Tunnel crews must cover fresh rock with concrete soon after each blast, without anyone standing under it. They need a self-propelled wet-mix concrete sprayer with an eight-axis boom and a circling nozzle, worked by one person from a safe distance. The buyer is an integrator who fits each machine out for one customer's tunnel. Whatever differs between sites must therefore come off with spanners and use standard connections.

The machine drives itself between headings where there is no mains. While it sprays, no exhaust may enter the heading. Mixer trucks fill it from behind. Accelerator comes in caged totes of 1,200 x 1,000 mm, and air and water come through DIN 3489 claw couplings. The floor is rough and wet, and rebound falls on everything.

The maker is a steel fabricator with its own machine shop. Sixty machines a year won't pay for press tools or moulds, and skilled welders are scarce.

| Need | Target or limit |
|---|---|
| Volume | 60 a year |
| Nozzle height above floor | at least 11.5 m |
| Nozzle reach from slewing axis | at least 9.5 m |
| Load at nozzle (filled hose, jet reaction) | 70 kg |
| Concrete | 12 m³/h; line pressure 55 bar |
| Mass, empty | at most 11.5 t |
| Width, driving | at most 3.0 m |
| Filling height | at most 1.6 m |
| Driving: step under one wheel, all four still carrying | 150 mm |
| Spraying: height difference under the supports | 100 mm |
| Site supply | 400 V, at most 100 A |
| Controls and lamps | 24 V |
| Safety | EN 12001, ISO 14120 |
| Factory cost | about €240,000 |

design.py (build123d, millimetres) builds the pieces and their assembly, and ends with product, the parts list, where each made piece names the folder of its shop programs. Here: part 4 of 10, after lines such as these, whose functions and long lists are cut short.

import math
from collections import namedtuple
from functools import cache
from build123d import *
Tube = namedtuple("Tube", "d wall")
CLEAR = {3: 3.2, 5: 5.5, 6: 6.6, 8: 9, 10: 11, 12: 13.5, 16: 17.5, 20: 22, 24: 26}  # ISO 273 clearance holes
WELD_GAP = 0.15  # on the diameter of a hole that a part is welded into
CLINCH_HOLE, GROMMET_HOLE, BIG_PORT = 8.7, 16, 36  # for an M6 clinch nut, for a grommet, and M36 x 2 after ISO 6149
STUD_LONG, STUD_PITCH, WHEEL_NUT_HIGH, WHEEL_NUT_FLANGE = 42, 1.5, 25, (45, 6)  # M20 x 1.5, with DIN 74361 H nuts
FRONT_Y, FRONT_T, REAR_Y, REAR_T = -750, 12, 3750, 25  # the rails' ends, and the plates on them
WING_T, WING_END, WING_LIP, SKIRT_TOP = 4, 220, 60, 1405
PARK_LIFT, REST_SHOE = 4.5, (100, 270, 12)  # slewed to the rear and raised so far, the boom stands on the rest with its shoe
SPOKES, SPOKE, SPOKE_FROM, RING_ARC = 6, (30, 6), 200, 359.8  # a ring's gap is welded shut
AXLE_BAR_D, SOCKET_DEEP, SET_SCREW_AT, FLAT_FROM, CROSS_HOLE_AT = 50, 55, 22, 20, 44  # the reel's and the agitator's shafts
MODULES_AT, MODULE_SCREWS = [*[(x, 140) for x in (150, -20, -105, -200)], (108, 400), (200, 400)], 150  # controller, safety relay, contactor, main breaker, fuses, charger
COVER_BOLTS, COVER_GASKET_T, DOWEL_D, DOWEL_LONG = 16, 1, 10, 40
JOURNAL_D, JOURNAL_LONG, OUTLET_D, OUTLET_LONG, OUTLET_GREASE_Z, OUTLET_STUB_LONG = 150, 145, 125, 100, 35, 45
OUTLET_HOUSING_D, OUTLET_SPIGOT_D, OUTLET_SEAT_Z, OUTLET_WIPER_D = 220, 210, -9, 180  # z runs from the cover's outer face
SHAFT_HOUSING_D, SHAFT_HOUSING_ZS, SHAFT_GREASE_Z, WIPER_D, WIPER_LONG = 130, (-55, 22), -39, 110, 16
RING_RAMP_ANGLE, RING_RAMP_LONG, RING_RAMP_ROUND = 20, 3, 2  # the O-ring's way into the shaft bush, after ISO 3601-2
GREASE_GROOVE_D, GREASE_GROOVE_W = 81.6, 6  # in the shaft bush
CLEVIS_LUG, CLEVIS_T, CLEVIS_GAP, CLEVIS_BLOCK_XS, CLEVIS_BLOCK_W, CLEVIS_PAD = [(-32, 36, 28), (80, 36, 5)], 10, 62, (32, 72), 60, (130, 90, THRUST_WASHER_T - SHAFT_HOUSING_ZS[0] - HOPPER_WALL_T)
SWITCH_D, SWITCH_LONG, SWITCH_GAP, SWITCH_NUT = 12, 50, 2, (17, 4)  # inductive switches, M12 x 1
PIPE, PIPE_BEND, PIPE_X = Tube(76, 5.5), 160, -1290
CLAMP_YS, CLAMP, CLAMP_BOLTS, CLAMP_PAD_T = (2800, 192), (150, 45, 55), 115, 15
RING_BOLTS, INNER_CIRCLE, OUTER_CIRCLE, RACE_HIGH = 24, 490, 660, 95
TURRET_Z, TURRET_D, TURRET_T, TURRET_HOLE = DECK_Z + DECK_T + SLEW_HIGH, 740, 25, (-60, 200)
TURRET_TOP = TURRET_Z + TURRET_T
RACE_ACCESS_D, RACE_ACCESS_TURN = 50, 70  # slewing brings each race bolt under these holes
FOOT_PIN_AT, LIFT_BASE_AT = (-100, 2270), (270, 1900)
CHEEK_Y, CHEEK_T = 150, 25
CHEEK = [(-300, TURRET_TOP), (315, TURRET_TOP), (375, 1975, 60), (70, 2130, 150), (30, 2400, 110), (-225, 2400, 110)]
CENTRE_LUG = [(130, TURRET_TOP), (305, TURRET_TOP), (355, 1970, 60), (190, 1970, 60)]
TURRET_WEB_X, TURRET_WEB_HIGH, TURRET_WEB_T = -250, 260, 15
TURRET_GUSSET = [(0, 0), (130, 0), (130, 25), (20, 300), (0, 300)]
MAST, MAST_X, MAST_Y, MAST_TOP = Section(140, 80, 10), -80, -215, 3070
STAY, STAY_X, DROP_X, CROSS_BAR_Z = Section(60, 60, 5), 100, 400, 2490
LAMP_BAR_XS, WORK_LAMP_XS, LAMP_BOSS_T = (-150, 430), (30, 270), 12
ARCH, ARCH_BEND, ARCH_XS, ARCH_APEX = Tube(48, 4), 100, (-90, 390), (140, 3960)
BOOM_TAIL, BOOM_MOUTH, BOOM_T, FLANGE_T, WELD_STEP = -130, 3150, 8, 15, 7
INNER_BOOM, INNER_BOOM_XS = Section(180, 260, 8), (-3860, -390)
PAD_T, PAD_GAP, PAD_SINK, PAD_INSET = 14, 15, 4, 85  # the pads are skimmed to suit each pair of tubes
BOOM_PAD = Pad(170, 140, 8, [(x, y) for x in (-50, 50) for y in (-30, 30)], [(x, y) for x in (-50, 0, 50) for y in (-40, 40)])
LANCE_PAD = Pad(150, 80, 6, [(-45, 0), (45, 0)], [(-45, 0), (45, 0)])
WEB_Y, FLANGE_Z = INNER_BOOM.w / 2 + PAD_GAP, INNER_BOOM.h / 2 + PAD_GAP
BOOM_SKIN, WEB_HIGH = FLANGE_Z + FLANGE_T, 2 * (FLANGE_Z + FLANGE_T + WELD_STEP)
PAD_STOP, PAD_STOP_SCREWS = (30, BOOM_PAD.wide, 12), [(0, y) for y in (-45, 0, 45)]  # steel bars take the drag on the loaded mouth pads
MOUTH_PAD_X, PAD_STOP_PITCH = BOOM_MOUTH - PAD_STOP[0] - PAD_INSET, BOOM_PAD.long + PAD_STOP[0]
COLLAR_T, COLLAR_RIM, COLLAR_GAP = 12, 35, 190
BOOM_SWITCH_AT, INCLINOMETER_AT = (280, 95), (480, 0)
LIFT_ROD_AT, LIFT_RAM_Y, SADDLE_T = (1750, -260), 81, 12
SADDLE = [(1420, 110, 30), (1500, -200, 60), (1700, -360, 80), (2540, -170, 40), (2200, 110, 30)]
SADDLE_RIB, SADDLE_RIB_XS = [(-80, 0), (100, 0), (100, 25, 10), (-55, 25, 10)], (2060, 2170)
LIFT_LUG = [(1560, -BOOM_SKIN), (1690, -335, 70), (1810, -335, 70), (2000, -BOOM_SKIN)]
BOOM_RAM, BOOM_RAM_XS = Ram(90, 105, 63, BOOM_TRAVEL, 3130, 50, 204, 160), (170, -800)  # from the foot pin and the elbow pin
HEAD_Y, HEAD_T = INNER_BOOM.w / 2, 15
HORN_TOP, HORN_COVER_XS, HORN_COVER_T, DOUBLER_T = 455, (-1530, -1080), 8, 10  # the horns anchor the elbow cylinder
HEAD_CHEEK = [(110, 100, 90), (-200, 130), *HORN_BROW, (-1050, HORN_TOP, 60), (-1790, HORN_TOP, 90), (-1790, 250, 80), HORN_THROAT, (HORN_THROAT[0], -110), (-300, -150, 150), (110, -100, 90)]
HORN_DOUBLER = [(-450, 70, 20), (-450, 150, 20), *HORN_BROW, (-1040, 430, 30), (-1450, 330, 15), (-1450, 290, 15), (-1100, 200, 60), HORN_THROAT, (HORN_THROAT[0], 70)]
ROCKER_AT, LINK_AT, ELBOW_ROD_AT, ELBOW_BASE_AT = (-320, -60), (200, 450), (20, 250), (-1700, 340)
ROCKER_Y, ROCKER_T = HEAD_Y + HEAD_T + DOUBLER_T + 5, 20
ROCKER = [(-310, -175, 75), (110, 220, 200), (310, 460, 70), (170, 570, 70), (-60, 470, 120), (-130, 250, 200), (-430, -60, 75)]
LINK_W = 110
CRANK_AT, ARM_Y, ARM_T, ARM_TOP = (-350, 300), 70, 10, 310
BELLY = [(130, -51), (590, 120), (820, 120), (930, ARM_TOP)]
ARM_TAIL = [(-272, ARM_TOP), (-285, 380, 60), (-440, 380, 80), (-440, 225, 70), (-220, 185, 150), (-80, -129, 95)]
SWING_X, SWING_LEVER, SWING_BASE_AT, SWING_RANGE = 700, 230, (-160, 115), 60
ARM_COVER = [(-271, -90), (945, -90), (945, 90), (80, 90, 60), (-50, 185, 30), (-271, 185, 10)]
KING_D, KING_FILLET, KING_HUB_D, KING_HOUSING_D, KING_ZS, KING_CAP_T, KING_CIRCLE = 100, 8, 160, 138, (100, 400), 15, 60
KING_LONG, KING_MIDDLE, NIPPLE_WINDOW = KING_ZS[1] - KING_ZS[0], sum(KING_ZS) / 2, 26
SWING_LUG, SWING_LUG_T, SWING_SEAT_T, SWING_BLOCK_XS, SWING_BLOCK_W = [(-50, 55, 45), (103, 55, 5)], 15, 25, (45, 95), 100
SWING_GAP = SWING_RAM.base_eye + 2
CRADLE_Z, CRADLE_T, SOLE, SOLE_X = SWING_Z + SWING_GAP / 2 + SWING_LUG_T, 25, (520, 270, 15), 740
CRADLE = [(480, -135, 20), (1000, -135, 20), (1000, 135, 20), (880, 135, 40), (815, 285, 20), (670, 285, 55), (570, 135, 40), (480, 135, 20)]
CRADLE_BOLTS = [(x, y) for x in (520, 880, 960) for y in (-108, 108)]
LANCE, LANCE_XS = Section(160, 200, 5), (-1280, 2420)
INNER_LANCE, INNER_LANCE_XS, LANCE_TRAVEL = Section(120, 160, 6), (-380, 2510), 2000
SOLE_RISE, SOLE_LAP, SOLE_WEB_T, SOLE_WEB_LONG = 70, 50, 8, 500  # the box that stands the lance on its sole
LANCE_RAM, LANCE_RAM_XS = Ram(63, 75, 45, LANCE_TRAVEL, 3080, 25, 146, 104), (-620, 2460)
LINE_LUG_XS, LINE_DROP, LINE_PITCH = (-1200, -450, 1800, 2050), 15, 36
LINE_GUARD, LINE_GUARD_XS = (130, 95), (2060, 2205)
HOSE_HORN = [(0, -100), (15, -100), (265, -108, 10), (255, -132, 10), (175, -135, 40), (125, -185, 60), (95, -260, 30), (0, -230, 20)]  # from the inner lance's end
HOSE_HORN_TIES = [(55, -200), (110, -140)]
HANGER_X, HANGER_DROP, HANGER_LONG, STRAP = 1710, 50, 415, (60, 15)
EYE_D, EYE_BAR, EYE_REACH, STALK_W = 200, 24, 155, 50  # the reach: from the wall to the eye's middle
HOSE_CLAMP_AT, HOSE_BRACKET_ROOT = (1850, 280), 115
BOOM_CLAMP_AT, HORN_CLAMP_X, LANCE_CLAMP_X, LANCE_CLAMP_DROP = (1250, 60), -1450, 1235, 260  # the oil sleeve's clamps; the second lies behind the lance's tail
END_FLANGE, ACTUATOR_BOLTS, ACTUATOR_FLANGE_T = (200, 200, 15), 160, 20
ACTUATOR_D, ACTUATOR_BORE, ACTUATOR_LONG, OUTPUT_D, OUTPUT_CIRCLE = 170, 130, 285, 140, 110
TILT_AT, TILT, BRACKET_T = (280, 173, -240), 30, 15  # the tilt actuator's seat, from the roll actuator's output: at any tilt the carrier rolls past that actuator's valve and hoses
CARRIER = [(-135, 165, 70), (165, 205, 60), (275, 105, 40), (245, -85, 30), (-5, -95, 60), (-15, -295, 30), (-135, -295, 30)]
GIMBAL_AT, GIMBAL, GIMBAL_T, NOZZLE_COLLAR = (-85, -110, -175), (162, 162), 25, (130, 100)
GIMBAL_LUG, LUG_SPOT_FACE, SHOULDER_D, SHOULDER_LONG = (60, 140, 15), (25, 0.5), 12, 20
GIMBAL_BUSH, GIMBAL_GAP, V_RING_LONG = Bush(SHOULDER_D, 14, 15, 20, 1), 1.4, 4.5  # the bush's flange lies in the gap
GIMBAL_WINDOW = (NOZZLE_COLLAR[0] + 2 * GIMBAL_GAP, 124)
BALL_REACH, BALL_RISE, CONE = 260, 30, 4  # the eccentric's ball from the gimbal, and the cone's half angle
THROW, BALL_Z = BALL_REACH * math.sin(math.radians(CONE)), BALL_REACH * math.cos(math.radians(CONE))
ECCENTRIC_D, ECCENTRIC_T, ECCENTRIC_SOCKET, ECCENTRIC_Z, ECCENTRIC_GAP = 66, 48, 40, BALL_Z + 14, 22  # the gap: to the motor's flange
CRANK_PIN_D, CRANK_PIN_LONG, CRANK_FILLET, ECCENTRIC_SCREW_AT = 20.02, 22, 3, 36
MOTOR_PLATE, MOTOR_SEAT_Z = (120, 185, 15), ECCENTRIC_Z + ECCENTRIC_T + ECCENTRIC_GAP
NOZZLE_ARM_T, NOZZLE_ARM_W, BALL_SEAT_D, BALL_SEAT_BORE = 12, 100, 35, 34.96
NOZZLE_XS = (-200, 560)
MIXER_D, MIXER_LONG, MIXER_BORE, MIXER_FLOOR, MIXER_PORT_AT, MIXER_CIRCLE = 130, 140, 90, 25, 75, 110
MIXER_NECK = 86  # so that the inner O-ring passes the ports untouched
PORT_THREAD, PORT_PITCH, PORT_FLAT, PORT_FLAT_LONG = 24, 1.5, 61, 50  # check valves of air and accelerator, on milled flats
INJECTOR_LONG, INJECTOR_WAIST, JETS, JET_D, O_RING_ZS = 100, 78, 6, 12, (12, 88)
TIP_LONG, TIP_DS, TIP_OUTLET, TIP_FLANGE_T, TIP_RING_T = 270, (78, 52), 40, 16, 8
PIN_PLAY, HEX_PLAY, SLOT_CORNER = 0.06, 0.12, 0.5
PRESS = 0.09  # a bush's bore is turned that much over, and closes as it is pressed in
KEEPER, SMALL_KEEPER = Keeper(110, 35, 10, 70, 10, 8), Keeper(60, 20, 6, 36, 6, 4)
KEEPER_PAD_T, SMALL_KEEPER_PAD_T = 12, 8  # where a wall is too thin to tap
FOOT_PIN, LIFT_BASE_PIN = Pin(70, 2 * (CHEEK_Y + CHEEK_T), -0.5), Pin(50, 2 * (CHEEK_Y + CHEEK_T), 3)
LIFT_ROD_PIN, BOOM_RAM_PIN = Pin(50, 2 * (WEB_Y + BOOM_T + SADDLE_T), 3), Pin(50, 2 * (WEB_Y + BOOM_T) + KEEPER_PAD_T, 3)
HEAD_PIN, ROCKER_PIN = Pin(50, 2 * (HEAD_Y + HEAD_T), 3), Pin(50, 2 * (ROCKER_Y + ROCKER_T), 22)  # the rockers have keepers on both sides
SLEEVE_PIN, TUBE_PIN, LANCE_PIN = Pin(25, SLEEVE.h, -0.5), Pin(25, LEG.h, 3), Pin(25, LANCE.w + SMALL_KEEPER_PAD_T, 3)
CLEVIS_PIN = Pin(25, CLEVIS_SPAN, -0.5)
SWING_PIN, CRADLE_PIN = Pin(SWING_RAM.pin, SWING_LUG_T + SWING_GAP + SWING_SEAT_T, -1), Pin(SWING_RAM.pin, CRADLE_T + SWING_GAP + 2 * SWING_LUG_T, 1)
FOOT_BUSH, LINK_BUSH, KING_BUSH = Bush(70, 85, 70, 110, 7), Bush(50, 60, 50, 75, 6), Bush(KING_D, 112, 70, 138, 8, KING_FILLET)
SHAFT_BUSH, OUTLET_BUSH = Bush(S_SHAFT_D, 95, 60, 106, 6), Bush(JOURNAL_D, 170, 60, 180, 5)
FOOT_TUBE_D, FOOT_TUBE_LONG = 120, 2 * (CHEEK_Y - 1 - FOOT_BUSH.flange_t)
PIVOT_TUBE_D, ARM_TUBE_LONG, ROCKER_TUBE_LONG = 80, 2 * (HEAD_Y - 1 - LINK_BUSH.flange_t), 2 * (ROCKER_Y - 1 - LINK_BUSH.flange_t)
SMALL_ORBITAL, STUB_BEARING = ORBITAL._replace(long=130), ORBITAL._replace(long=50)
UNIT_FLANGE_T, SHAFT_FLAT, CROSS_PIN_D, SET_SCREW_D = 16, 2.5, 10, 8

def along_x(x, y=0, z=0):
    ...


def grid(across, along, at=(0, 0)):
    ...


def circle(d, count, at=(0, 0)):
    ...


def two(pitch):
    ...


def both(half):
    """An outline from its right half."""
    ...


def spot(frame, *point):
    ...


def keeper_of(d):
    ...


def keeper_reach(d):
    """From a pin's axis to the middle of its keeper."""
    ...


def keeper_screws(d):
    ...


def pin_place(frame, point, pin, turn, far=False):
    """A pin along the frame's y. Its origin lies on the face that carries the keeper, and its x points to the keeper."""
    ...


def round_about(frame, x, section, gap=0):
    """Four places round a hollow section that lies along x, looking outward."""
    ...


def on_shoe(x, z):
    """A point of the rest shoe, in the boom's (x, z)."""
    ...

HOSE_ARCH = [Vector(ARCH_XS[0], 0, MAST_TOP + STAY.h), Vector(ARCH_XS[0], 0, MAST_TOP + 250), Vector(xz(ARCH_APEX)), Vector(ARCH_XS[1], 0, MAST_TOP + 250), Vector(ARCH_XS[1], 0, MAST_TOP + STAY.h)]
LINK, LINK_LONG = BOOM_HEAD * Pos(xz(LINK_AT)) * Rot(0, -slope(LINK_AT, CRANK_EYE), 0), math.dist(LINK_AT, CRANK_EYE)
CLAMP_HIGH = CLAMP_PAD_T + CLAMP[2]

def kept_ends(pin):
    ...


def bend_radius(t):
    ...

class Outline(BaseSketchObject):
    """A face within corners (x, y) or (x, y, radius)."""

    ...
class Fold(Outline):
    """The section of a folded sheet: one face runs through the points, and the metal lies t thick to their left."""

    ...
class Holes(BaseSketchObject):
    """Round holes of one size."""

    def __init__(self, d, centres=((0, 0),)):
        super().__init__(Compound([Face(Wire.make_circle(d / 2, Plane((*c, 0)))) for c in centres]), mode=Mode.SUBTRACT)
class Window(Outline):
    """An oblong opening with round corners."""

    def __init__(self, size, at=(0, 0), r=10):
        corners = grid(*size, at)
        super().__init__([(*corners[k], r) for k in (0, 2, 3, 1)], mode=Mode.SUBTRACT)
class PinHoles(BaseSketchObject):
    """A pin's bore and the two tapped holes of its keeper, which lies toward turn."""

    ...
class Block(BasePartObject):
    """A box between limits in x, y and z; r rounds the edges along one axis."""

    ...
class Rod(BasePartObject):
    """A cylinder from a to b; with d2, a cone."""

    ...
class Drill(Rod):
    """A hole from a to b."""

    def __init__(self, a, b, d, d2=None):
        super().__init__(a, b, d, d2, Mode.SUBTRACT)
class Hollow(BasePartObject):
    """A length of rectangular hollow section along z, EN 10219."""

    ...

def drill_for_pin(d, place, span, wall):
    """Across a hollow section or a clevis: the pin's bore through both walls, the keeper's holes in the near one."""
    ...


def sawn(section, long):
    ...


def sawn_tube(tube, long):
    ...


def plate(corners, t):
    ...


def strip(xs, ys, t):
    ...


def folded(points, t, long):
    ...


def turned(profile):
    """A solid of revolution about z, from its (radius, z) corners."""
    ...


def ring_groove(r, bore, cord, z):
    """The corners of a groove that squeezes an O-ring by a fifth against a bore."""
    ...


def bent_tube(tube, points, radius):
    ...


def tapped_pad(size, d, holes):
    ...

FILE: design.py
@cache
def make_hose_eye():
    """Its ends meet toward +y, in the weld to its stalk."""
    with BuildPart() as ring:
        with BuildSketch(Plane.YZ), Locations((EYE_D / 2, 0)):
            Circle(EYE_BAR / 2)
        revolve(axis=Axis.Z, revolution_arc=RING_ARC)
    return ring.part


@cache
def make_eye_stalk():
    with BuildPart() as stalk:
        with BuildSketch():
            Outline(both([(STALK_W / 2, EYE_D / 2), (STALK_W / 2, EYE_REACH)]))
            Holes(EYE_D + EYE_BAR)
        extrude(amount=STRAP[1] / 2, both=True)
    return stalk.part


def clamp_bracket(corners):
    """In its clamp's frame."""
    with BuildPart() as bracket:
        with BuildSketch(Plane.XY.offset(-CLAMP_HIGH)):
            Outline(corners)
            Holes(10, two(CLAMP_BOLTS))
        extrude(amount=CLAMP_PAD_T)
    return bracket.part


def make_hose_bracket():
    root, end = HOSE_BRACKET_ROOT - HOSE_CLAMP_AT[1], CLAMP[0] / 2 + 5
    return clamp_bracket([(root, -60, 10), (end, -25, 10), (end, 25, 10), (root, 60, 10)])


def make_sleeve_bracket():
    end = CLAMP[0] / 2 + 5
    return clamp_bracket(both([(35, -LANCE_CLAMP_DROP - 120, 10), (35, -90, 20), (end, -25, 10), (end, 25, 10)]))


# ---------------------------------------------------------------- pins, keepers, bushes


def pin_blank(pin):
    r, low, high = (pin.d - PIN_PLAY) / 2, -pin.span - pin.over, 2 * keeper_of(pin.d).t + 2
    return turned([(0, low), (r - 1, low), (r, low + 1), (r, high - 1), (r - 1, high), (0, high)])


def slotted_pin(pin):
    keeper = keeper_of(pin.d)
    with BuildPart() as part:
        add(pin_blank(pin))
        with Locations(kept_ends(pin)):
            Block((pin.d / 2 - keeper.bite - 0.2, pin.d), pin.d, (-0.25, keeper.t + 0.25), SLOT_CORNER, Axis.Y, mode=Mode.SUBTRACT)
    return part.part


@cache
def make_sleeve_pin():
    return slotted_pin(SLEEVE_PIN)


@cache
def make_tube_pin():
    return slotted_pin(TUBE_PIN)


@cache
def make_clevis_pin():
    return slotted_pin(CLEVIS_PIN)


def make_cradle_pin():
    return slotted_pin(CRADLE_PIN)


def make_swing_pin():
    return slotted_pin(SWING_PIN)


def keeper_pad(d, t):
    keeper = keeper_of(d)
    with BuildPart() as pad:
        with BuildSketch():
            RectangleRounded(2 * keeper_reach(d) + keeper.wide + 6, keeper.long, 8)
            Holes(d + 2)
            Holes(keeper.screw, keeper_screws(d))
        extrude(amount=t)
    return pad.part


def make_keeper_pad():
    return keeper_pad(BOOM_RAM_PIN.d, KEEPER_PAD_T)


def make_small_keeper_pad():
    return keeper_pad(LANCE_PIN.d, SMALL_KEEPER_PAD_T)


def make_lance_pin():
    return slotted_pin(LANCE_PIN)


def make_foot_pin():
    return slotted_pin(FOOT_PIN)


def make_lift_base_pin():
    return slotted_pin(LIFT_BASE_PIN)


def make_lift_rod_pin():
    return slotted_pin(LIFT_ROD_PIN)


def make_boom_ram_pin():
    return slotted_pin(BOOM_RAM_PIN)


@cache
def make_head_pin():
    return slotted_pin(HEAD_PIN)


@cache
def make_rocker_pin():
    return slotted_pin(ROCKER_PIN)


def keeper_plate(keeper):
    with BuildPart() as part:
        with BuildSketch():
            RectangleRounded(keeper.wide, keeper.long, 3)
            Holes(CLEAR[keeper.screw], [(0, s * keeper.pitch / 2) for s in (-1, 1)])
        extrude(amount=keeper.t)
    return part.part


@cache
def make_keeper():
    return keeper_plate(KEEPER)


@cache
def make_small_keeper():
    return keeper_plate(SMALL_KEEPER)


def flanged_bush(bush, inside=None):
    """The flange stands on z = 0. The bore has a chamfer there, or else the corners given as inside."""
    bore, seat, flange, low, top = (bush.bore + PRESS) / 2, (bush.d + PRESS) / 2, bush.flange / 2, bush.flange_t - bush.long, bush.flange_t
    inside = inside or [(bore + bush.chamfer, top), (bore, top - bush.chamfer)]
    return turned([(bore, low), (seat - 0.6, low), (seat, low + 2), (seat, 0), (flange, 0), (flange, top), *inside])


@cache
def make_foot_bush():
    return flanged_bush(FOOT_BUSH)


@cache
def make_link_bush():
    return flanged_bush(LINK_BUSH)


@cache
def make_kingpin_bush():
    return flanged_bush(KING_BUSH)


def shaft_bush_blank():
    """The greased O-ring goes in over a ramp at the flange, and passes the grease hole untouched in a groove with like flanks."""
    bore, top, rise = (SHAFT_BUSH.bore + PRESS) / 2, SHAFT_BUSH.flange_t, math.tan(math.radians(RING_RAMP_ANGLE))
    floor, near, far = GREASE_GROOVE_D / 2, SHAFT_GREASE_Z + GREASE_GROOVE_W / 2, SHAFT_GREASE_Z - GREASE_GROOVE_W / 2
    flank = (floor - bore) / rise
    ramp = [(bore + RING_RAMP_LONG * rise, top), (bore, top - RING_RAMP_LONG, RING_RAMP_ROUND)]
    groove = [(bore, near + flank, RING_RAMP_ROUND), (floor, near), (floor, far), (bore, far - flank, RING_RAMP_ROUND)]
    return flanged_bush(SHAFT_BUSH, ramp + groove)


def make_shaft_bush():
    with BuildPart() as bush:
        add(shaft_bush_blank())
        Drill((SHAFT_BUSH.flange / 2, 0, SHAFT_GREASE_Z), (0, 0, SHAFT_GREASE_Z), 5)
    return bush.part


def make_outlet_bush():
    with BuildPart() as bush:
        add(flanged_bush(OUTLET_BUSH))
        with Locations((0, 0, OUTLET_SEAT_Z - OUTLET_GREASE_Z)):
            Drill((OUTLET_BUSH.flange / 2, 0, 0), (0, 0, 0), 5)  # grease enters behind the pressure cup, and leaves under the wiper
    return bush.part


def pivot_tube_blank(d, long, bush):
    bore, r, end = bush.d / 2, d / 2, long / 2
    return turned([(bore + 1, -end), (r, -end), (r, end), (bore + 1, end), (bore, end - 1), (bore, 1 - end)])


def pivot_tube(d, long, bush):
    with BuildPart() as tube:
        add(pivot_tube_blank(d, long, bush))
        Drill((d / 2, 0, 0), (0, 0, 0), 6)  # grease nipple
    return tube.part


def make_foot_tube():
    return pivot_tube(FOOT_TUBE_D, FOOT_TUBE_LONG, FOOT_BUSH)


@cache
def make_rocker_tube():
    return pivot_tube(PIVOT_TUBE_D, ROCKER_TUBE_LONG, LINK_BUSH)


@cache
def make_arm_tube():
    return pivot_tube(PIVOT_TUBE_D, ARM_TUBE_LONG, LINK_BUSH)


def fork_lug(half, t, pin):
    """One leg of a welded fork, with the pin at the origin."""
    with BuildPart() as lug:
        with BuildSketch():
            Outline([*half, *[(x, -y, r) for x, y, r in reversed(half)]])
            PinHoles(pin.d, (0, 0), 0)
        extrude(amount=-t)
    return lug.part


@cache
def make_clevis_lug():
    return fork_lug(CLEVIS_LUG, CLEVIS_T, CLEVIS_PIN)


def make_clevis_block():
    return strip(CLEVIS_BLOCK_XS, CLEVIS_BLOCK_W, CLEVIS_GAP)


def make_clevis_pad():
    end = CLEVIS_LUG[1][0] + 9
    return strip((end - CLEVIS_PAD[0], end), *CLEVIS_PAD[1:])

# ---------------------------------------------------------------- turret


def make_turret_base():
    with BuildPart() as base:
        with BuildSketch():
            Circle(TURRET_D / 2)
            Holes(TURRET_HOLE[1], [(TURRET_HOLE[0], 0)])
            Holes(CLEAR[16], circle(OUTER_CIRCLE, RING_BOLTS))
            Holes(RACE_ACCESS_D, [spot(Rot(0, 0, s * RACE_ACCESS_TURN), INNER_CIRCLE / 2, 0)[:2] for s in (-1, 1)])
        extrude(amount=TURRET_T)
    return base.part


@cache
def make_turret_cheek():
    with BuildPart() as cheek:
        with BuildSketch():
            Outline(CHEEK)
            PinHoles(FOOT_PIN.d, FOOT_PIN_AT, -90)
            PinHoles(LIFT_BASE_PIN.d, LIFT_BASE_AT, 180)
        extrude(amount=CHEEK_T)
    return cheek.part


def make_turret_web():
    with BuildPart() as web:
        with BuildSketch():
            Rectangle(2 * CHEEK_Y, TURRET_WEB_HIGH)
            Window((220, 180), r=50)  # the hoses' way out
        extrude(amount=TURRET_WEB_T)
    return web.part


def make_centre_lug():
    with BuildPart() as lug:
        with BuildSketch():
            Outline(CENTRE_LUG)
            Holes(LIFT_BASE_PIN.d, [LIFT_BASE_AT])
        extrude(amount=CHEEK_T)
    return lug.part


@cache
def make_turret_gusset():
    return plate(TURRET_GUSSET, TURRET_WEB_T)


def make_mast():
    return sawn(MAST, MAST_TOP - TURRET_TOP)


@cache
def make_mast_stay():
    return sawn(STAY, MAST_TOP - CROSS_BAR_Z - STAY.h / 2)


def make_cross_bar():
    return sawn(STAY, DROP_X + STAY.w / 2 - MAST_X - MAST.w / 2)


@cache
def make_lamp_boss():
    return sawn_tube(Tube(38, 13), LAMP_BOSS_T)


def make_lamp_bar_cap():
    with BuildPart() as cap:
        with BuildSketch():
            RectangleRounded(STAY.w, STAY.h, 2 * STAY.wall)
            Holes(GROMMET_HOLE)  # the lamps' lead
        extrude(amount=FRONT_T)
    return cap.part


def make_lamp_bar():
    with BuildPart() as bar:
        Hollow(STAY, LAMP_BAR_XS[1] - LAMP_BAR_XS[0])
        with Locations([(0, STAY.h / 2, x - LAMP_BAR_XS[0]) for x in WORK_LAMP_XS]):
            Drill((0, 0, 0), (0, -STAY.wall, 0), 20)
    return bar.part


def make_hose_arch():
    return bent_tube(ARCH, HOSE_ARCH, ARCH_BEND)


# ---------------------------------------------------------------- boom

MOUTH_SCREWS = [(MOUTH_PAD_X + x, y) for x, y in BOOM_PAD.tapped]


@cache
def make_boom_web():
    with BuildPart() as web:
        with BuildSketch():
            Outline([(BOOM_TAIL, -WEB_HIGH / 2, 110), (BOOM_MOUTH, -WEB_HIGH / 2), (BOOM_MOUTH, WEB_HIGH / 2), (BOOM_TAIL, WEB_HIGH / 2, 110)])
            Holes(FOOT_TUBE_D + WELD_GAP)
            Holes(BOOM_RAM_PIN.d, [(BOOM_RAM_XS[0], 0)])
            Holes(SWITCH_D, [BOOM_SWITCH_AT])
            Holes(6, grid(MODULE_SCREWS, 0, INCLINOMETER_AT)[::2])
            Holes(CLEAR[6], MOUTH_SCREWS)
        extrude(amount=BOOM_T)
    return web.part


@cache
def make_boom_flange():
    with BuildPart() as flange:
        with BuildSketch():
            Rectangle(BOOM_MOUTH, 2 * WEB_Y, align=(Align.MIN, Align.CENTER))
            Holes(CLEAR[6], MOUTH_SCREWS)
            with Locations((MOUTH_PAD_X, 0)), Locations(two(PAD_STOP_PITCH)):
                Holes(CLEAR[10], PAD_STOP_SCREWS)
        extrude(amount=FLANGE_T)
    return flange.part


def collar(w, h, r):
    with BuildPart() as frame:
        with BuildSketch():
            RectangleRounded(w + 2 * COLLAR_RIM, h + 2 * COLLAR_RIM, 25)
            Window((w + WELD_GAP, h + WELD_GAP), r=r)
        extrude(amount=COLLAR_T)
    return frame.part


@cache
def make_boom_collar():
    """Its tongue backs the lower flange under the mouth pad. It is open at the boom's back, where the elbow cylinder's horns pass."""
    y, z = WEB_Y + BOOM_T + WELD_GAP / 2, WEB_HIGH / 2
    return plate(both([(WEB_Y - 2 * WELD_STEP, -BOOM_SKIN), (WEB_Y - WELD_STEP, -z), (y, -z), (y, z), (y + COLLAR_RIM / 2, z), (y + COLLAR_RIM, -z - COLLAR_RIM, 25)]), COLLAR_T)


@cache
def make_boom_saddle():
    with BuildPart() as saddle:
        with BuildSketch():
            Outline([*SADDLE[:3], *[on_shoe(x, REST_SHOE[2]) for x, _ in two(REST_SHOE[0])], *SADDLE[3:]])
            PinHoles(LIFT_ROD_PIN.d, LIFT_ROD_AT, 0)
        extrude(amount=SADDLE_T)
    return saddle.part


@cache
def make_saddle_rib():
    return plate(SADDLE_RIB, COLLAR_T)


def make_rest_shoe():
    return strip(*REST_SHOE)


@cache
def make_pad_stop():
    with BuildPart() as bar:
        Block(*PAD_STOP[:2], (-PAD_STOP[2], 0))
        with Locations(PAD_STOP_SCREWS):
            Hole(10 / 2)
    return bar.part


@cache
def make_lift_lug():
    with BuildPart() as lug:
        with BuildSketch():
            Outline(LIFT_LUG)
            Holes(LIFT_ROD_PIN.d, [LIFT_ROD_AT])
        extrude(amount=SADDLE_T)
    return lug.part


def drill_for_pads(section, z, d, screws):
    """A pad's holes in each wall of a hollow section along z."""
    with Locations(round_about(along_x(0).inverse(), z, section)), Locations(screws):
        Drill((0, 0, 0), (0, 0, -section.wall), d)


def make_inner_boom():
    with BuildPart() as tube:
        Hollow(INNER_BOOM, INNER_BOOM_XS[1] - INNER_BOOM_XS[0])
        drill_for_pads(INNER_BOOM, PAD_INSET, BOOM_PAD.screw, BOOM_PAD.sunk)
        with Locations((0, 0, BOOM_RAM_XS[1] - INNER_BOOM_XS[0])):
            Drill((-HEAD_Y, 0, 0), (HEAD_Y, 0, 0), HEAD_PIN.d)
    return tube.part


def mouth_pad(size):
    with BuildPart() as pad:
        Block(size.long, size.wide, (-PAD_T, 0))
        with Locations(size.tapped):
            Hole(6 / 2)
    return pad.part


def tail_pad(size):
    with BuildPart() as pad:
        Block(size.long, size.wide, (0, PAD_T))
        with Locations((0, 0, PAD_T)), Locations(size.sunk):
            CounterSinkHole(CLEAR[size.screw] / 2, 1.125 * size.screw + PAD_SINK, counter_sink_angle=90)
    return pad.part


@cache
def make_boom_mouth_pad():
    return mouth_pad(BOOM_PAD)


@cache
def make_boom_tail_pad():
    return tail_pad(BOOM_PAD)


@cache
def make_lance_mouth_pad():
    return mouth_pad(LANCE_PAD)


@cache
def make_lance_tail_pad():
    return tail_pad(LANCE_PAD)


@cache
def make_head_cheek():
    with BuildPart() as cheek:
        with BuildSketch():
            Outline(HEAD_CHEEK)
            Holes(PIVOT_TUBE_D + WELD_GAP, [ROCKER_AT])
            PinHoles(HEAD_PIN.d, (0, 0), 180)
            PinHoles(HEAD_PIN.d, (BOOM_RAM_XS[1], 0), 0)
            PinHoles(HEAD_PIN.d, ELBOW_BASE_AT, 0)
        extrude(amount=HEAD_T)
    return cheek.part


@cache
def make_horn_doubler():
    """Welded all round on the horn's neck; throat and brow are ground smooth with the cheek."""
    return plate(HORN_DOUBLER, DOUBLER_T)


def make_horn_cover():
    """It ties the two horns against bending sideways."""
    return strip(HORN_COVER_XS, 2 * HEAD_Y + HEAD_T, HORN_COVER_T)


@cache
def make_rocker():
    with BuildPart() as rocker:
        with BuildSketch():
            Outline(ROCKER)
            PinHoles(ROCKER_PIN.d, ROCKER_AT, 45)
            PinHoles(ROCKER_PIN.d, ELBOW_ROD_AT, 225)
            PinHoles(ROCKER_PIN.d, LINK_AT, 225)
        extrude(amount=ROCKER_T)
    return rocker.part


@cache
def make_link_plate():
    with BuildPart() as link:
        with BuildSketch():
            with Locations((LINK_LONG / 2, 0)):
                SlotCenterToCenter(LINK_LONG, LINK_W)
            Holes(PIVOT_TUBE_D + WELD_GAP)
            PinHoles(HEAD_PIN.d, (LINK_LONG, 0), 180)
        extrude(amount=HEAD_T)
    return link.part


# ---------------------------------------------------------------- elbow arm, cradle and lance


@cache
def make_arm_side():
    with BuildPart() as wall:
        with BuildSketch():
            Outline([*ARM_TAIL, BELLY[0], *[(*p, bend_radius(ARM_T)) for p in BELLY[1:3]], BELLY[3]])
            Holes(PIVOT_TUBE_D + WELD_GAP, [(0, 0), CRANK_AT])
            Holes(NIPPLE_WINDOW, [(SWING_X, KING_MIDDLE)])  # for the grease gun
        extrude(amount=ARM_T)
    return wall.part


def make_arm_belly():
    with BuildPart() as belly:
        with BuildSketch(Plane.XZ):
            Fold(BELLY[::-1], ARM_T)
        extrude(amount=ARM_Y + ARM_T + 6, both=True)
        Drill((SWING_X, 0, 0), (SWING_X, 0, ARM_TOP), KING_HOUSING_D + WELD_GAP)
    return belly.part


def make_arm_cover():
    with BuildPart() as cover:
        with BuildSketch():
            Outline(ARM_COVER)
            Holes(KING_HOUSING_D + WELD_GAP, [(SWING_X, 0)])
        extrude(amount=ARM_T)
    return cover.part


def make_kingpin_housing():
    return pivot_tube(KING_HOUSING_D, KING_LONG, KING_BUSH)


KING_END = KING_ZS[0] - KING_BUSH.flange_t - 0.5


def kingpin_blank():
    run, hub, thrust, top = (KING_D - PIN_PLAY) / 2, KING_HUB_D / 2, KING_ZS[1] + KING_BUSH.flange_t, CRADLE_Z + CRADLE_T - 8
    return turned([(0, KING_END), (run - 2, KING_END), (run, KING_END + 2), (run, thrust, KING_FILLET), (hub, thrust), (hub, CRADLE_Z), (KING_D / 2, CRADLE_Z), (KING_D / 2, top), (0, top)])


def make_kingpin():
    with BuildPart() as pin:
        add(kingpin_blank())
        with Locations(circle(KING_CIRCLE, 3)):
            Drill((0, 0, KING_END), (0, 0, KING_END + 32), 12)
    return pin.part


def make_kingpin_cap():
    with BuildPart() as cap:
        with BuildSketch():
            Circle(KING_BUSH.flange / 2)
            Holes(CLEAR[12], circle(KING_CIRCLE, 3))
        extrude(amount=KING_CAP_T)
    return cap.part


@cache
def make_swing_lug():
    return fork_lug(SWING_LUG, SWING_LUG_T, SWING_PIN)


def make_swing_seat():
    """It reaches across both of the arm's sides."""
    across = SWING_BASE_AT[1] + ARM_Y + ARM_T
    with BuildPart() as seat:
        with BuildSketch():
            Outline([(-52, -60, 20), (110, -60, 10), (110, across, 20), (-52, across, 20)])
            Holes(SWING_PIN.d)
        extrude(amount=-SWING_SEAT_T)
    return seat.part


@cache
def make_swing_block():
    return strip(SWING_BLOCK_XS, SWING_BLOCK_W, SWING_GAP)


def make_cradle():
    with BuildPart() as cradle:
        with BuildSketch():
            Outline(CRADLE)
            Holes(KING_D + WELD_GAP, [(SWING_X, 0)])
            Holes(16, CRADLE_BOLTS)
            PinHoles(CRADLE_PIN.d, (SWING_X, SWING_LEVER), 0)
        extrude(amount=CRADLE_T)
    return cradle.part


def make_sole_web():
    return strip(SOLE_WEB_LONG, (0, SOLE_RISE + SOLE_LAP), SOLE_WEB_T)


def make_sole_end():
    return strip(LANCE.w, (0, SOLE_RISE), SOLE_WEB_T)


def make_lance_sole():
    with BuildPart() as sole:
        with BuildSketch():
            with Locations((SOLE_X, 0)):
                RectangleRounded(*SOLE[:2], 20)
            Holes(CLEAR[16], CRADLE_BOLTS)
        extrude(amount=SOLE[2])
    return sole.part


def make_lance():
    long = LANCE_XS[1] - LANCE_XS[0]
    with BuildPart() as tube:
        Hollow(LANCE, long)
        drill_for_pads(LANCE, long - PAD_INSET, CLEAR[6], LANCE_PAD.tapped)
        with Locations((0, 0, LANCE_RAM_XS[0] - LANCE_XS[0])):
            Drill((-LANCE.w / 2, 0, 0), (LANCE.w / 2, 0, 0), LANCE_PIN.d)
    return tube.part


@cache
def make_lance_collar():
    return collar(LANCE.w, LANCE.h, 2 * LANCE.wall)


def make_lance_cap():
    with BuildPart() as cap:
        with BuildSketch():
            RectangleRounded(LANCE.w + 14, LANCE.h + 14, 15)
            Window((90, 50), (0, 50), 20)  # oil lines of the cylinder
        extrude(amount=BOOM_T)
    return cap.part


@cache
def make_line_lug():
    with BuildPart() as lug:
        with BuildSketch():
            Outline(both([(40, -LINE_DROP - 18, 10), (40, 0)]))
            Holes(GROMMET_HOLE, [(x, -LINE_DROP) for x, _ in two(LINE_PITCH)])
        extrude(amount=BOOM_T)
    return lug.part


def make_line_guard():
    half, deep = LINE_GUARD[0] / 2, LINE_GUARD[1]
    return folded([(-half, 0), (-half, -deep), (half, -deep), (half, 0)], WING_T, LINE_GUARD_XS[1] - LINE_GUARD_XS[0])


def make_hose_horn():
    with BuildPart() as horn:
        with BuildSketch():
            Outline(HOSE_HORN)
            Holes(30, HOSE_HORN_TIES)  # the hoses run through loops that are tied here
        extrude(amount=STRAP[1])
    return horn.part


def make_hanger_lug():
    with BuildPart() as lug:
        with BuildSketch():
            Outline(both([(25, -HANGER_DROP - 25, 20), (50, 0)]))
        extrude(amount=HEAD_T)
    return lug.part


def make_hanger():
    with BuildPart() as strap:
        with BuildSketch():
            Outline(both([(STALK_W / 2, EYE_BAR / 4 - HANGER_LONG), (STRAP[0], -300, 10), (STRAP[0], -220, 10), (15, -190, 10), (25, 25, 20)]))
            Holes(EYE_BAR, [(0, -HANGER_LONG)])
        extrude(amount=STRAP[1])
    return strap.part


def make_inner_lance():
    with BuildPart() as tube:
        Hollow(INNER_LANCE, INNER_LANCE_XS[1] - INNER_LANCE_XS[0])
        drill_for_pads(INNER_LANCE, PAD_INSET, LANCE_PAD.screw, LANCE_PAD.sunk)
        drill_for_pin(TUBE_PIN.d, pin_place(along_x(INNER_LANCE_XS[0]).inverse(), (LANCE_RAM_XS[1], 0), TUBE_PIN, 90), INNER_LANCE.w, INNER_LANCE.wall)
    return tube.part


def make_end_flange():
    return tapped_pad(END_FLANGE, 12, grid(ACTUATOR_BOLTS, ACTUATOR_BOLTS))


# ---------------------------------------------------------------- spray head


def make_roll_bracket():
    """From the middle of the roll actuator's output, along x."""
    x, y, z = TILT_AT
    half, top, waist = END_FLANGE[0] / 2 + 5, OUTPUT_D / 2 + 15, -130
    with BuildPart() as bracket:
        with BuildSketch(Plane.XY.offset(z - half)):
            Fold([(x + half, y + BRACKET_T), (0, y + BRACKET_T), (0, -top)], BRACKET_T)
        extrude(amount=top - z + half)
        with BuildSketch(Plane.XZ):
            Outline([(0, top), (0, waist), (60, waist), (x - half, z - half, 15), (x + half, z - half, 15), (x + half, z + half, 40), (150, top, 40)])
        extrude(amount=2 * y, both=True, mode=Mode.INTERSECT)
        with BuildSketch(Plane.YZ), Locations(circle(OUTPUT_CIRCLE, 6)):
            Circle(CLEAR[12] / 2)
        extrude(amount=BRACKET_T, mode=Mode.SUBTRACT)
        with BuildSketch(Plane.XZ.offset(-y)), Locations(grid(ACTUATOR_BOLTS, ACTUATOR_BOLTS, (x, z))):
            Circle(12 / 2)
        extrude(amount=-BRACKET_T, mode=Mode.SUBTRACT)
    return bracket.part


def make_nozzle_carrier():
    with BuildPart() as carrier:
        with BuildSketch():
            Outline(CARRIER)
            Holes(CLEAR[12], [spot(Rot(0, 0, -TILT), *p)[:2] for p in circle(OUTPUT_CIRCLE, 6)])
        extrude(amount=BRACKET_T)
    return carrier.part


@cache
def make_gimbal_lug():
    with BuildPart() as lug:
        with BuildSketch():
            Outline(both([(GIMBAL_LUG[0] / 2, -GIMBAL_AT[1] - GIMBAL_LUG[1], 25), (GIMBAL_LUG[0] / 2, -GIMBAL_AT[1])]))
            Holes(GIMBAL_BUSH.d)
        extrude(amount=GIMBAL_LUG[2])
        with BuildSketch(Plane.XY.offset(GIMBAL_LUG[2])):
            Circle(LUG_SPOT_FACE[0] / 2)  # the V-ring's lip runs here
        extrude(amount=-LUG_SPOT_FACE[1], mode=Mode.SUBTRACT)
    return lug.part


def make_motor_plate():
    with BuildPart() as seat:
        with BuildSketch():
            Outline(both([(MOTOR_PLATE[0] / 2, -GIMBAL_AT[1] - MOTOR_PLATE[1], 25), (MOTOR_PLATE[0] / 2, -GIMBAL_AT[1])]))
            Holes(SMALL_ORBITAL.spigot + 0.5)
            Holes(SMALL_ORBITAL.screw, [p[::-1] for p in two(SMALL_ORBITAL.pitch)])
        extrude(amount=MOTOR_PLATE[2])
    return seat.part


def make_gimbal():
    with BuildPart() as ring:
        with BuildSketch():
            RectangleRounded(*GIMBAL, 30)
            Window(GIMBAL_WINDOW, r=12)
        extrude(amount=GIMBAL_T / 2, both=True)
        Drill((0, -GIMBAL[1] / 2, 0), (0, GIMBAL[1] / 2, 0), 10)
        Drill((-GIMBAL[0] / 2, 0, 0), (GIMBAL[0] / 2, 0, 0), GIMBAL_BUSH.d)
    return ring.part


def make_nozzle_collar():
    with BuildPart() as ring:
        with BuildSketch():
            RectangleRounded(*NOZZLE_COLLAR, 30)
            Holes(PIPE.d + WELD_GAP)
        extrude(amount=GIMBAL_T / 2, both=True)
        Drill((-NOZZLE_COLLAR[0] / 2, 0, 0), (NOZZLE_COLLAR[0] / 2, 0, 0), 10)
    return ring.part


def make_nozzle_arm():
    """In the nozzle's frame. Its upper leg stands square to the line from the gimbal to the ball."""
    lean = Rot(0, -BALL_RISE, 0)
    top, knee = [spot(lean, BALL_REACH + NOZZLE_ARM_T / 2, 0, z)[::2] for z in (34, -64)]
    with BuildPart() as arm:
        with BuildSketch(Plane.XZ):
            Fold([(knee[0], -NOZZLE_ARM_W / 2), knee, top], NOZZLE_ARM_T)
        extrude(amount=NOZZLE_ARM_W / 2, both=True)
        Drill((0, 0, 0), (2 * BALL_REACH, 0, 0), PIPE.d + WELD_GAP)
        Drill(spot(lean, BALL_REACH - NOZZLE_ARM_T, 0, 0), spot(lean, BALL_REACH + NOZZLE_ARM_T, 0, 0), BALL_SEAT_BORE)
    return arm.part


def eccentric_blank():
    r = ECCENTRIC_D / 2
    return turned([(0, -CRANK_PIN_LONG), (r, -CRANK_PIN_LONG), (r, ECCENTRIC_T - 1), (r - 1, ECCENTRIC_T), (0, ECCENTRIC_T)])


def make_eccentric():
    """Hub and crank pin in one. A cross pin drives it, and a set screw takes up the play on the shaft."""
    r, pin, cross_pin = ECCENTRIC_D / 2, CRANK_PIN_D / 2, ECCENTRIC_T + ECCENTRIC_GAP - CROSS_HOLE_AT
    with BuildPart() as crank:
        add(eccentric_blank())
        with Locations((-THROW, 0)):
            add(turned([(pin, -CRANK_PIN_LONG), (ECCENTRIC_D, -CRANK_PIN_LONG), (ECCENTRIC_D, 0), (pin, 0, CRANK_FILLET)]), mode=Mode.SUBTRACT)
        Drill((0, 0, ECCENTRIC_T), (0, 0, ECCENTRIC_T - ECCENTRIC_SOCKET), SMALL_ORBITAL.shaft)
        Drill((0, -r, cross_pin), (0, r, cross_pin), CROSS_PIN_D)
        Drill((r, 0, ECCENTRIC_SCREW_AT), (0, 0, ECCENTRIC_SCREW_AT), SET_SCREW_D)
    return crank.part


def make_nozzle_tube():
    return sawn_tube(PIPE, NOZZLE_XS[1] - NOZZLE_XS[0])


def mixer_blank():
    bore, room, r = PIPE.d / 2 - PIPE.wall, MIXER_BORE / 2, MIXER_D / 2
    return turned([(bore, 0), (r - 15, 0), (r, 15), (r, MIXER_LONG), (room + 1, MIXER_LONG), (room, MIXER_LONG - 3), (room, MIXER_FLOOR + 32), (MIXER_NECK / 2, MIXER_FLOOR + 25), (MIXER_NECK / 2, MIXER_FLOOR), (bore, MIXER_FLOOR)])


def make_mixer():
    with BuildPart() as body:
        add(mixer_blank())
        with Locations((0, 0, MIXER_PORT_AT)), PolarLocations(0, 2):
            Block(MIXER_D, (PORT_FLAT, MIXER_D), PORT_FLAT_LONG, mode=Mode.SUBTRACT)
        Drill((0, -MIXER_D, MIXER_PORT_AT), (0, MIXER_D, MIXER_PORT_AT), PORT_THREAD)
        with Locations(circle(MIXER_CIRCLE, 4)):
            Drill((0, 0, MIXER_LONG), (0, 0, MIXER_LONG - 22), 8)
    return body.part


def injector_blank():
    bore, neck, r, waist = PIPE.d / 2 - PIPE.wall, MIXER_NECK / 2 - 0.1, MIXER_BORE / 2 - 0.1, INJECTOR_WAIST / 2
    chamber = [(neck, 25), (waist, 25), (waist, INJECTOR_LONG - 25), (r, INJECTOR_LONG - 25)]
    first, second = ring_groove(neck, MIXER_NECK, 3, O_RING_ZS[0]), ring_groove(r, MIXER_BORE, 3, O_RING_ZS[1])
    return turned([(bore, 0), (neck, 0), *first, *chamber, *second, (r, INJECTOR_LONG), (bore, INJECTOR_LONG)])


def make_injection_ring():
    with BuildPart() as ring:
        add(injector_blank())
        with PolarLocations(0, JETS):
            Drill((20, 0, INJECTOR_LONG / 2), (MIXER_BORE, 0, INJECTOR_LONG / 2), JET_D)
    return ring.part


def make_nozzle_tip():
    bore, flange, (root, end) = PIPE.d / 2 - PIPE.wall, MIXER_BORE / 2 - 0.2, [d / 2 for d in TIP_DS]
    return turned([(bore, 0), (flange, 0), (flange, TIP_FLANGE_T), (root, TIP_FLANGE_T), (root, 60), (end, TIP_LONG), (TIP_OUTLET / 2, TIP_LONG), (TIP_OUTLET / 2, 130)])


def make_tip_ring():
    with BuildPart() as ring:
        with BuildSketch():
            Circle(MIXER_D / 2 + 3)
            Holes(TIP_DS[0] + 2)
            Holes(CLEAR[8], circle(MIXER_CIRCLE, 4))
        extrude(amount=TIP_RING_T)
    return ring.part


# ---------------------------------------------------------------- standard parts

HEXAGON = {6: (10, 4), 8: (13, 5.3), 10: (16, 6.4), 12: (18, 7.5), 16: (24, 10), 20: (30, 12.5), 24: (36, 15)}  # ISO 4017: across flats, head


@cache
def make_bolt(d, long):
    with BuildPart() as bolt:
        with BuildSketch():
            RegularPolygon(HEXAGON[d][0] / 2, 6, major_radius=False)
        extrude(amount=HEXAGON[d][1])
        Rod((0, 0, 0), (0, 0, -long), d)
    return bolt.part


@cache
def make_cap_screw(d, long):
    with BuildPart() as screw:
        Rod((0, 0, 0), (0, 0, d), {3: 5.5, 8: 13, 12: 18}[d])
        Rod((0, 0, 0), (0, 0, -long), d)
        with BuildSketch(Plane.XY.offset(d)):
            RegularPolygon(0.4 * d, 6, major_radius=False)
        extrude(amount=-d / 2, mode=Mode.SUBTRACT)
    return screw.part


@cache
def make_countersunk_screw(d, long):
    return turned([(0, 0), (1.12 * d, 0), (d / 2, -0.62 * d), (d / 2, -long), (0, -long)])


@cache
def make_stud(d, long):
    """A set screw or a threaded rod."""
    return turned([(0, 0), (d / 2, 0), (d / 2, -long), (0, -long)])


@cache
def make_nut(d=20):
    with BuildPart() as nut:
        with BuildSketch():
            RegularPolygon(HEXAGON[d][0] / 2, 6, major_radius=False)
            Holes(d)
        extrude(amount={16: 14.8, 20: 18}[d])
    return nut.part


@cache
def make_wheel_nut():
    with BuildPart() as nut:
        with BuildSketch():
            RegularPolygon(HEXAGON[20][0] / 2, 6, major_radius=False)
        extrude(amount=WHEEL_NUT_HIGH)
        Rod((0, 0, 0), (0, 0, WHEEL_NUT_FLANGE[1]), WHEEL_NUT_FLANGE[0])
        Hole(20 / 2)
    return nut.part


@cache
def make_dowel():
    return turned([(0, 0), (DOWEL_D / 2, 0), (DOWEL_D / 2, DOWEL_LONG), (0, DOWEL_LONG)])


@cache
def make_shoulder_screw():
    """ISO 7379 12 x 20; the shoulder seats on z = 0."""
    return turned([(0, -16), (5, -16), (5, 0), (5.98, 0), (5.98, SHOULDER_LONG), (9, SHOULDER_LONG), (9, SHOULDER_LONG + 9), (0, SHOULDER_LONG + 9)])


@cache
def make_gimbal_bush():
    """ISO 3547, as pressed in; the flange stands on z = 0."""
    bore, seat, flange, low, top = GIMBAL_BUSH.bore / 2, GIMBAL_BUSH.d / 2 + 0.02, GIMBAL_BUSH.flange / 2, GIMBAL_BUSH.flange_t - GIMBAL_BUSH.long, GIMBAL_BUSH.flange_t
    return turned([(bore, low), (seat - 0.3, low), (seat, low + 0.8), (seat, 0), (flange, 0), (flange, top), (bore, top)])


@cache
def make_v_ring():
    """Its back lies on z = 0, under the screw's head, and its lip runs on the face round the bush."""
    r = SHOULDER_D / 2 - 0.1
    return turned([(r, 0), (r + 2, 0), (r + 2, -2), (r + 1.2, -2.4), (r + 3.5, 0.5 - V_RING_LONG), (r + 3.2, -V_RING_LONG), (r, -2.8)])


HEXAGON_STANDOFF_MALE_M = 3  # both threads, major diameter
HEXAGON_STANDOFF_MALE_PITCH = 0.5  # thread pitch
HEXAGON_STANDOFF_MALE_L = 10  # length of the hexagon, the height that it gives
HEXAGON_STANDOFF_MALE_STUD = 6  # stud length
HEXAGON_STANDOFF_MALE_AF = 5.5  # width across flats
HEXAGON_STANDOFF_MALE_DEPTH = 6  # female thread depth

def make_hexagon_standoff_male_standoff():
    up, down = (Align.CENTER, Align.CENTER, Align.MIN), (Align.CENTER, Align.CENTER, Align.MAX)
    with BuildPart() as standoff:
        Cylinder(0.59 * HEXAGON_STANDOFF_MALE_AF, HEXAGON_STANDOFF_MALE_L, align=up)
        chamfer(standoff.edges().filter_by(GeomType.CIRCLE), 0.08 * HEXAGON_STANDOFF_MALE_AF)  # turned ends, which cut the hexagon's corners
        with BuildSketch():
            RegularPolygon(HEXAGON_STANDOFF_MALE_AF / 2, 6, major_radius=False, rotation=30)
        extrude(amount=HEXAGON_STANDOFF_MALE_L, mode=Mode.INTERSECT)
        with Locations((0, 0, HEXAGON_STANDOFF_MALE_L)):
            Cylinder(HEXAGON_STANDOFF_MALE_M / 2, HEXAGON_STANDOFF_MALE_DEPTH, align=down, mode=Mode.SUBTRACT)  # female thread, at its major diameter
        Cylinder(HEXAGON_STANDOFF_MALE_M / 2 - 0.65 * HEXAGON_STANDOFF_MALE_PITCH, 1.5 * HEXAGON_STANDOFF_MALE_PITCH, align=down)  # undercut
        with Locations((0, 0, -1.5 * HEXAGON_STANDOFF_MALE_PITCH)):
            Cylinder(HEXAGON_STANDOFF_MALE_M / 2, HEXAGON_STANDOFF_MALE_STUD - 1.5 * HEXAGON_STANDOFF_MALE_PITCH, align=down)  # stud
        chamfer(standoff.edges().group_by(Axis.Z)[0], 0.6 * HEXAGON_STANDOFF_MALE_PITCH)
    return standoff.part


GREASE_NIPPLE_D = 6  # thread, major diameter
GREASE_NIPPLE_DEEP = 5.5  # length of the thread
GREASE_NIPPLE_AF = 7  # hexagon, across flats
GREASE_NIPPLE_BODY = 3  # height of the hexagon
GREASE_NIPPLE_ANGLE = 0  # the head's lean from the thread's axis
GREASE_NIPPLE_Z = 3  # height at which the head's axis leaves the thread's
GREASE_NIPPLE_OUT = 0  # along the head's axis to its foot
GREASE_NIPPLE_HEAD = 6.5  # diameter of the head's bead, which the coupler grips
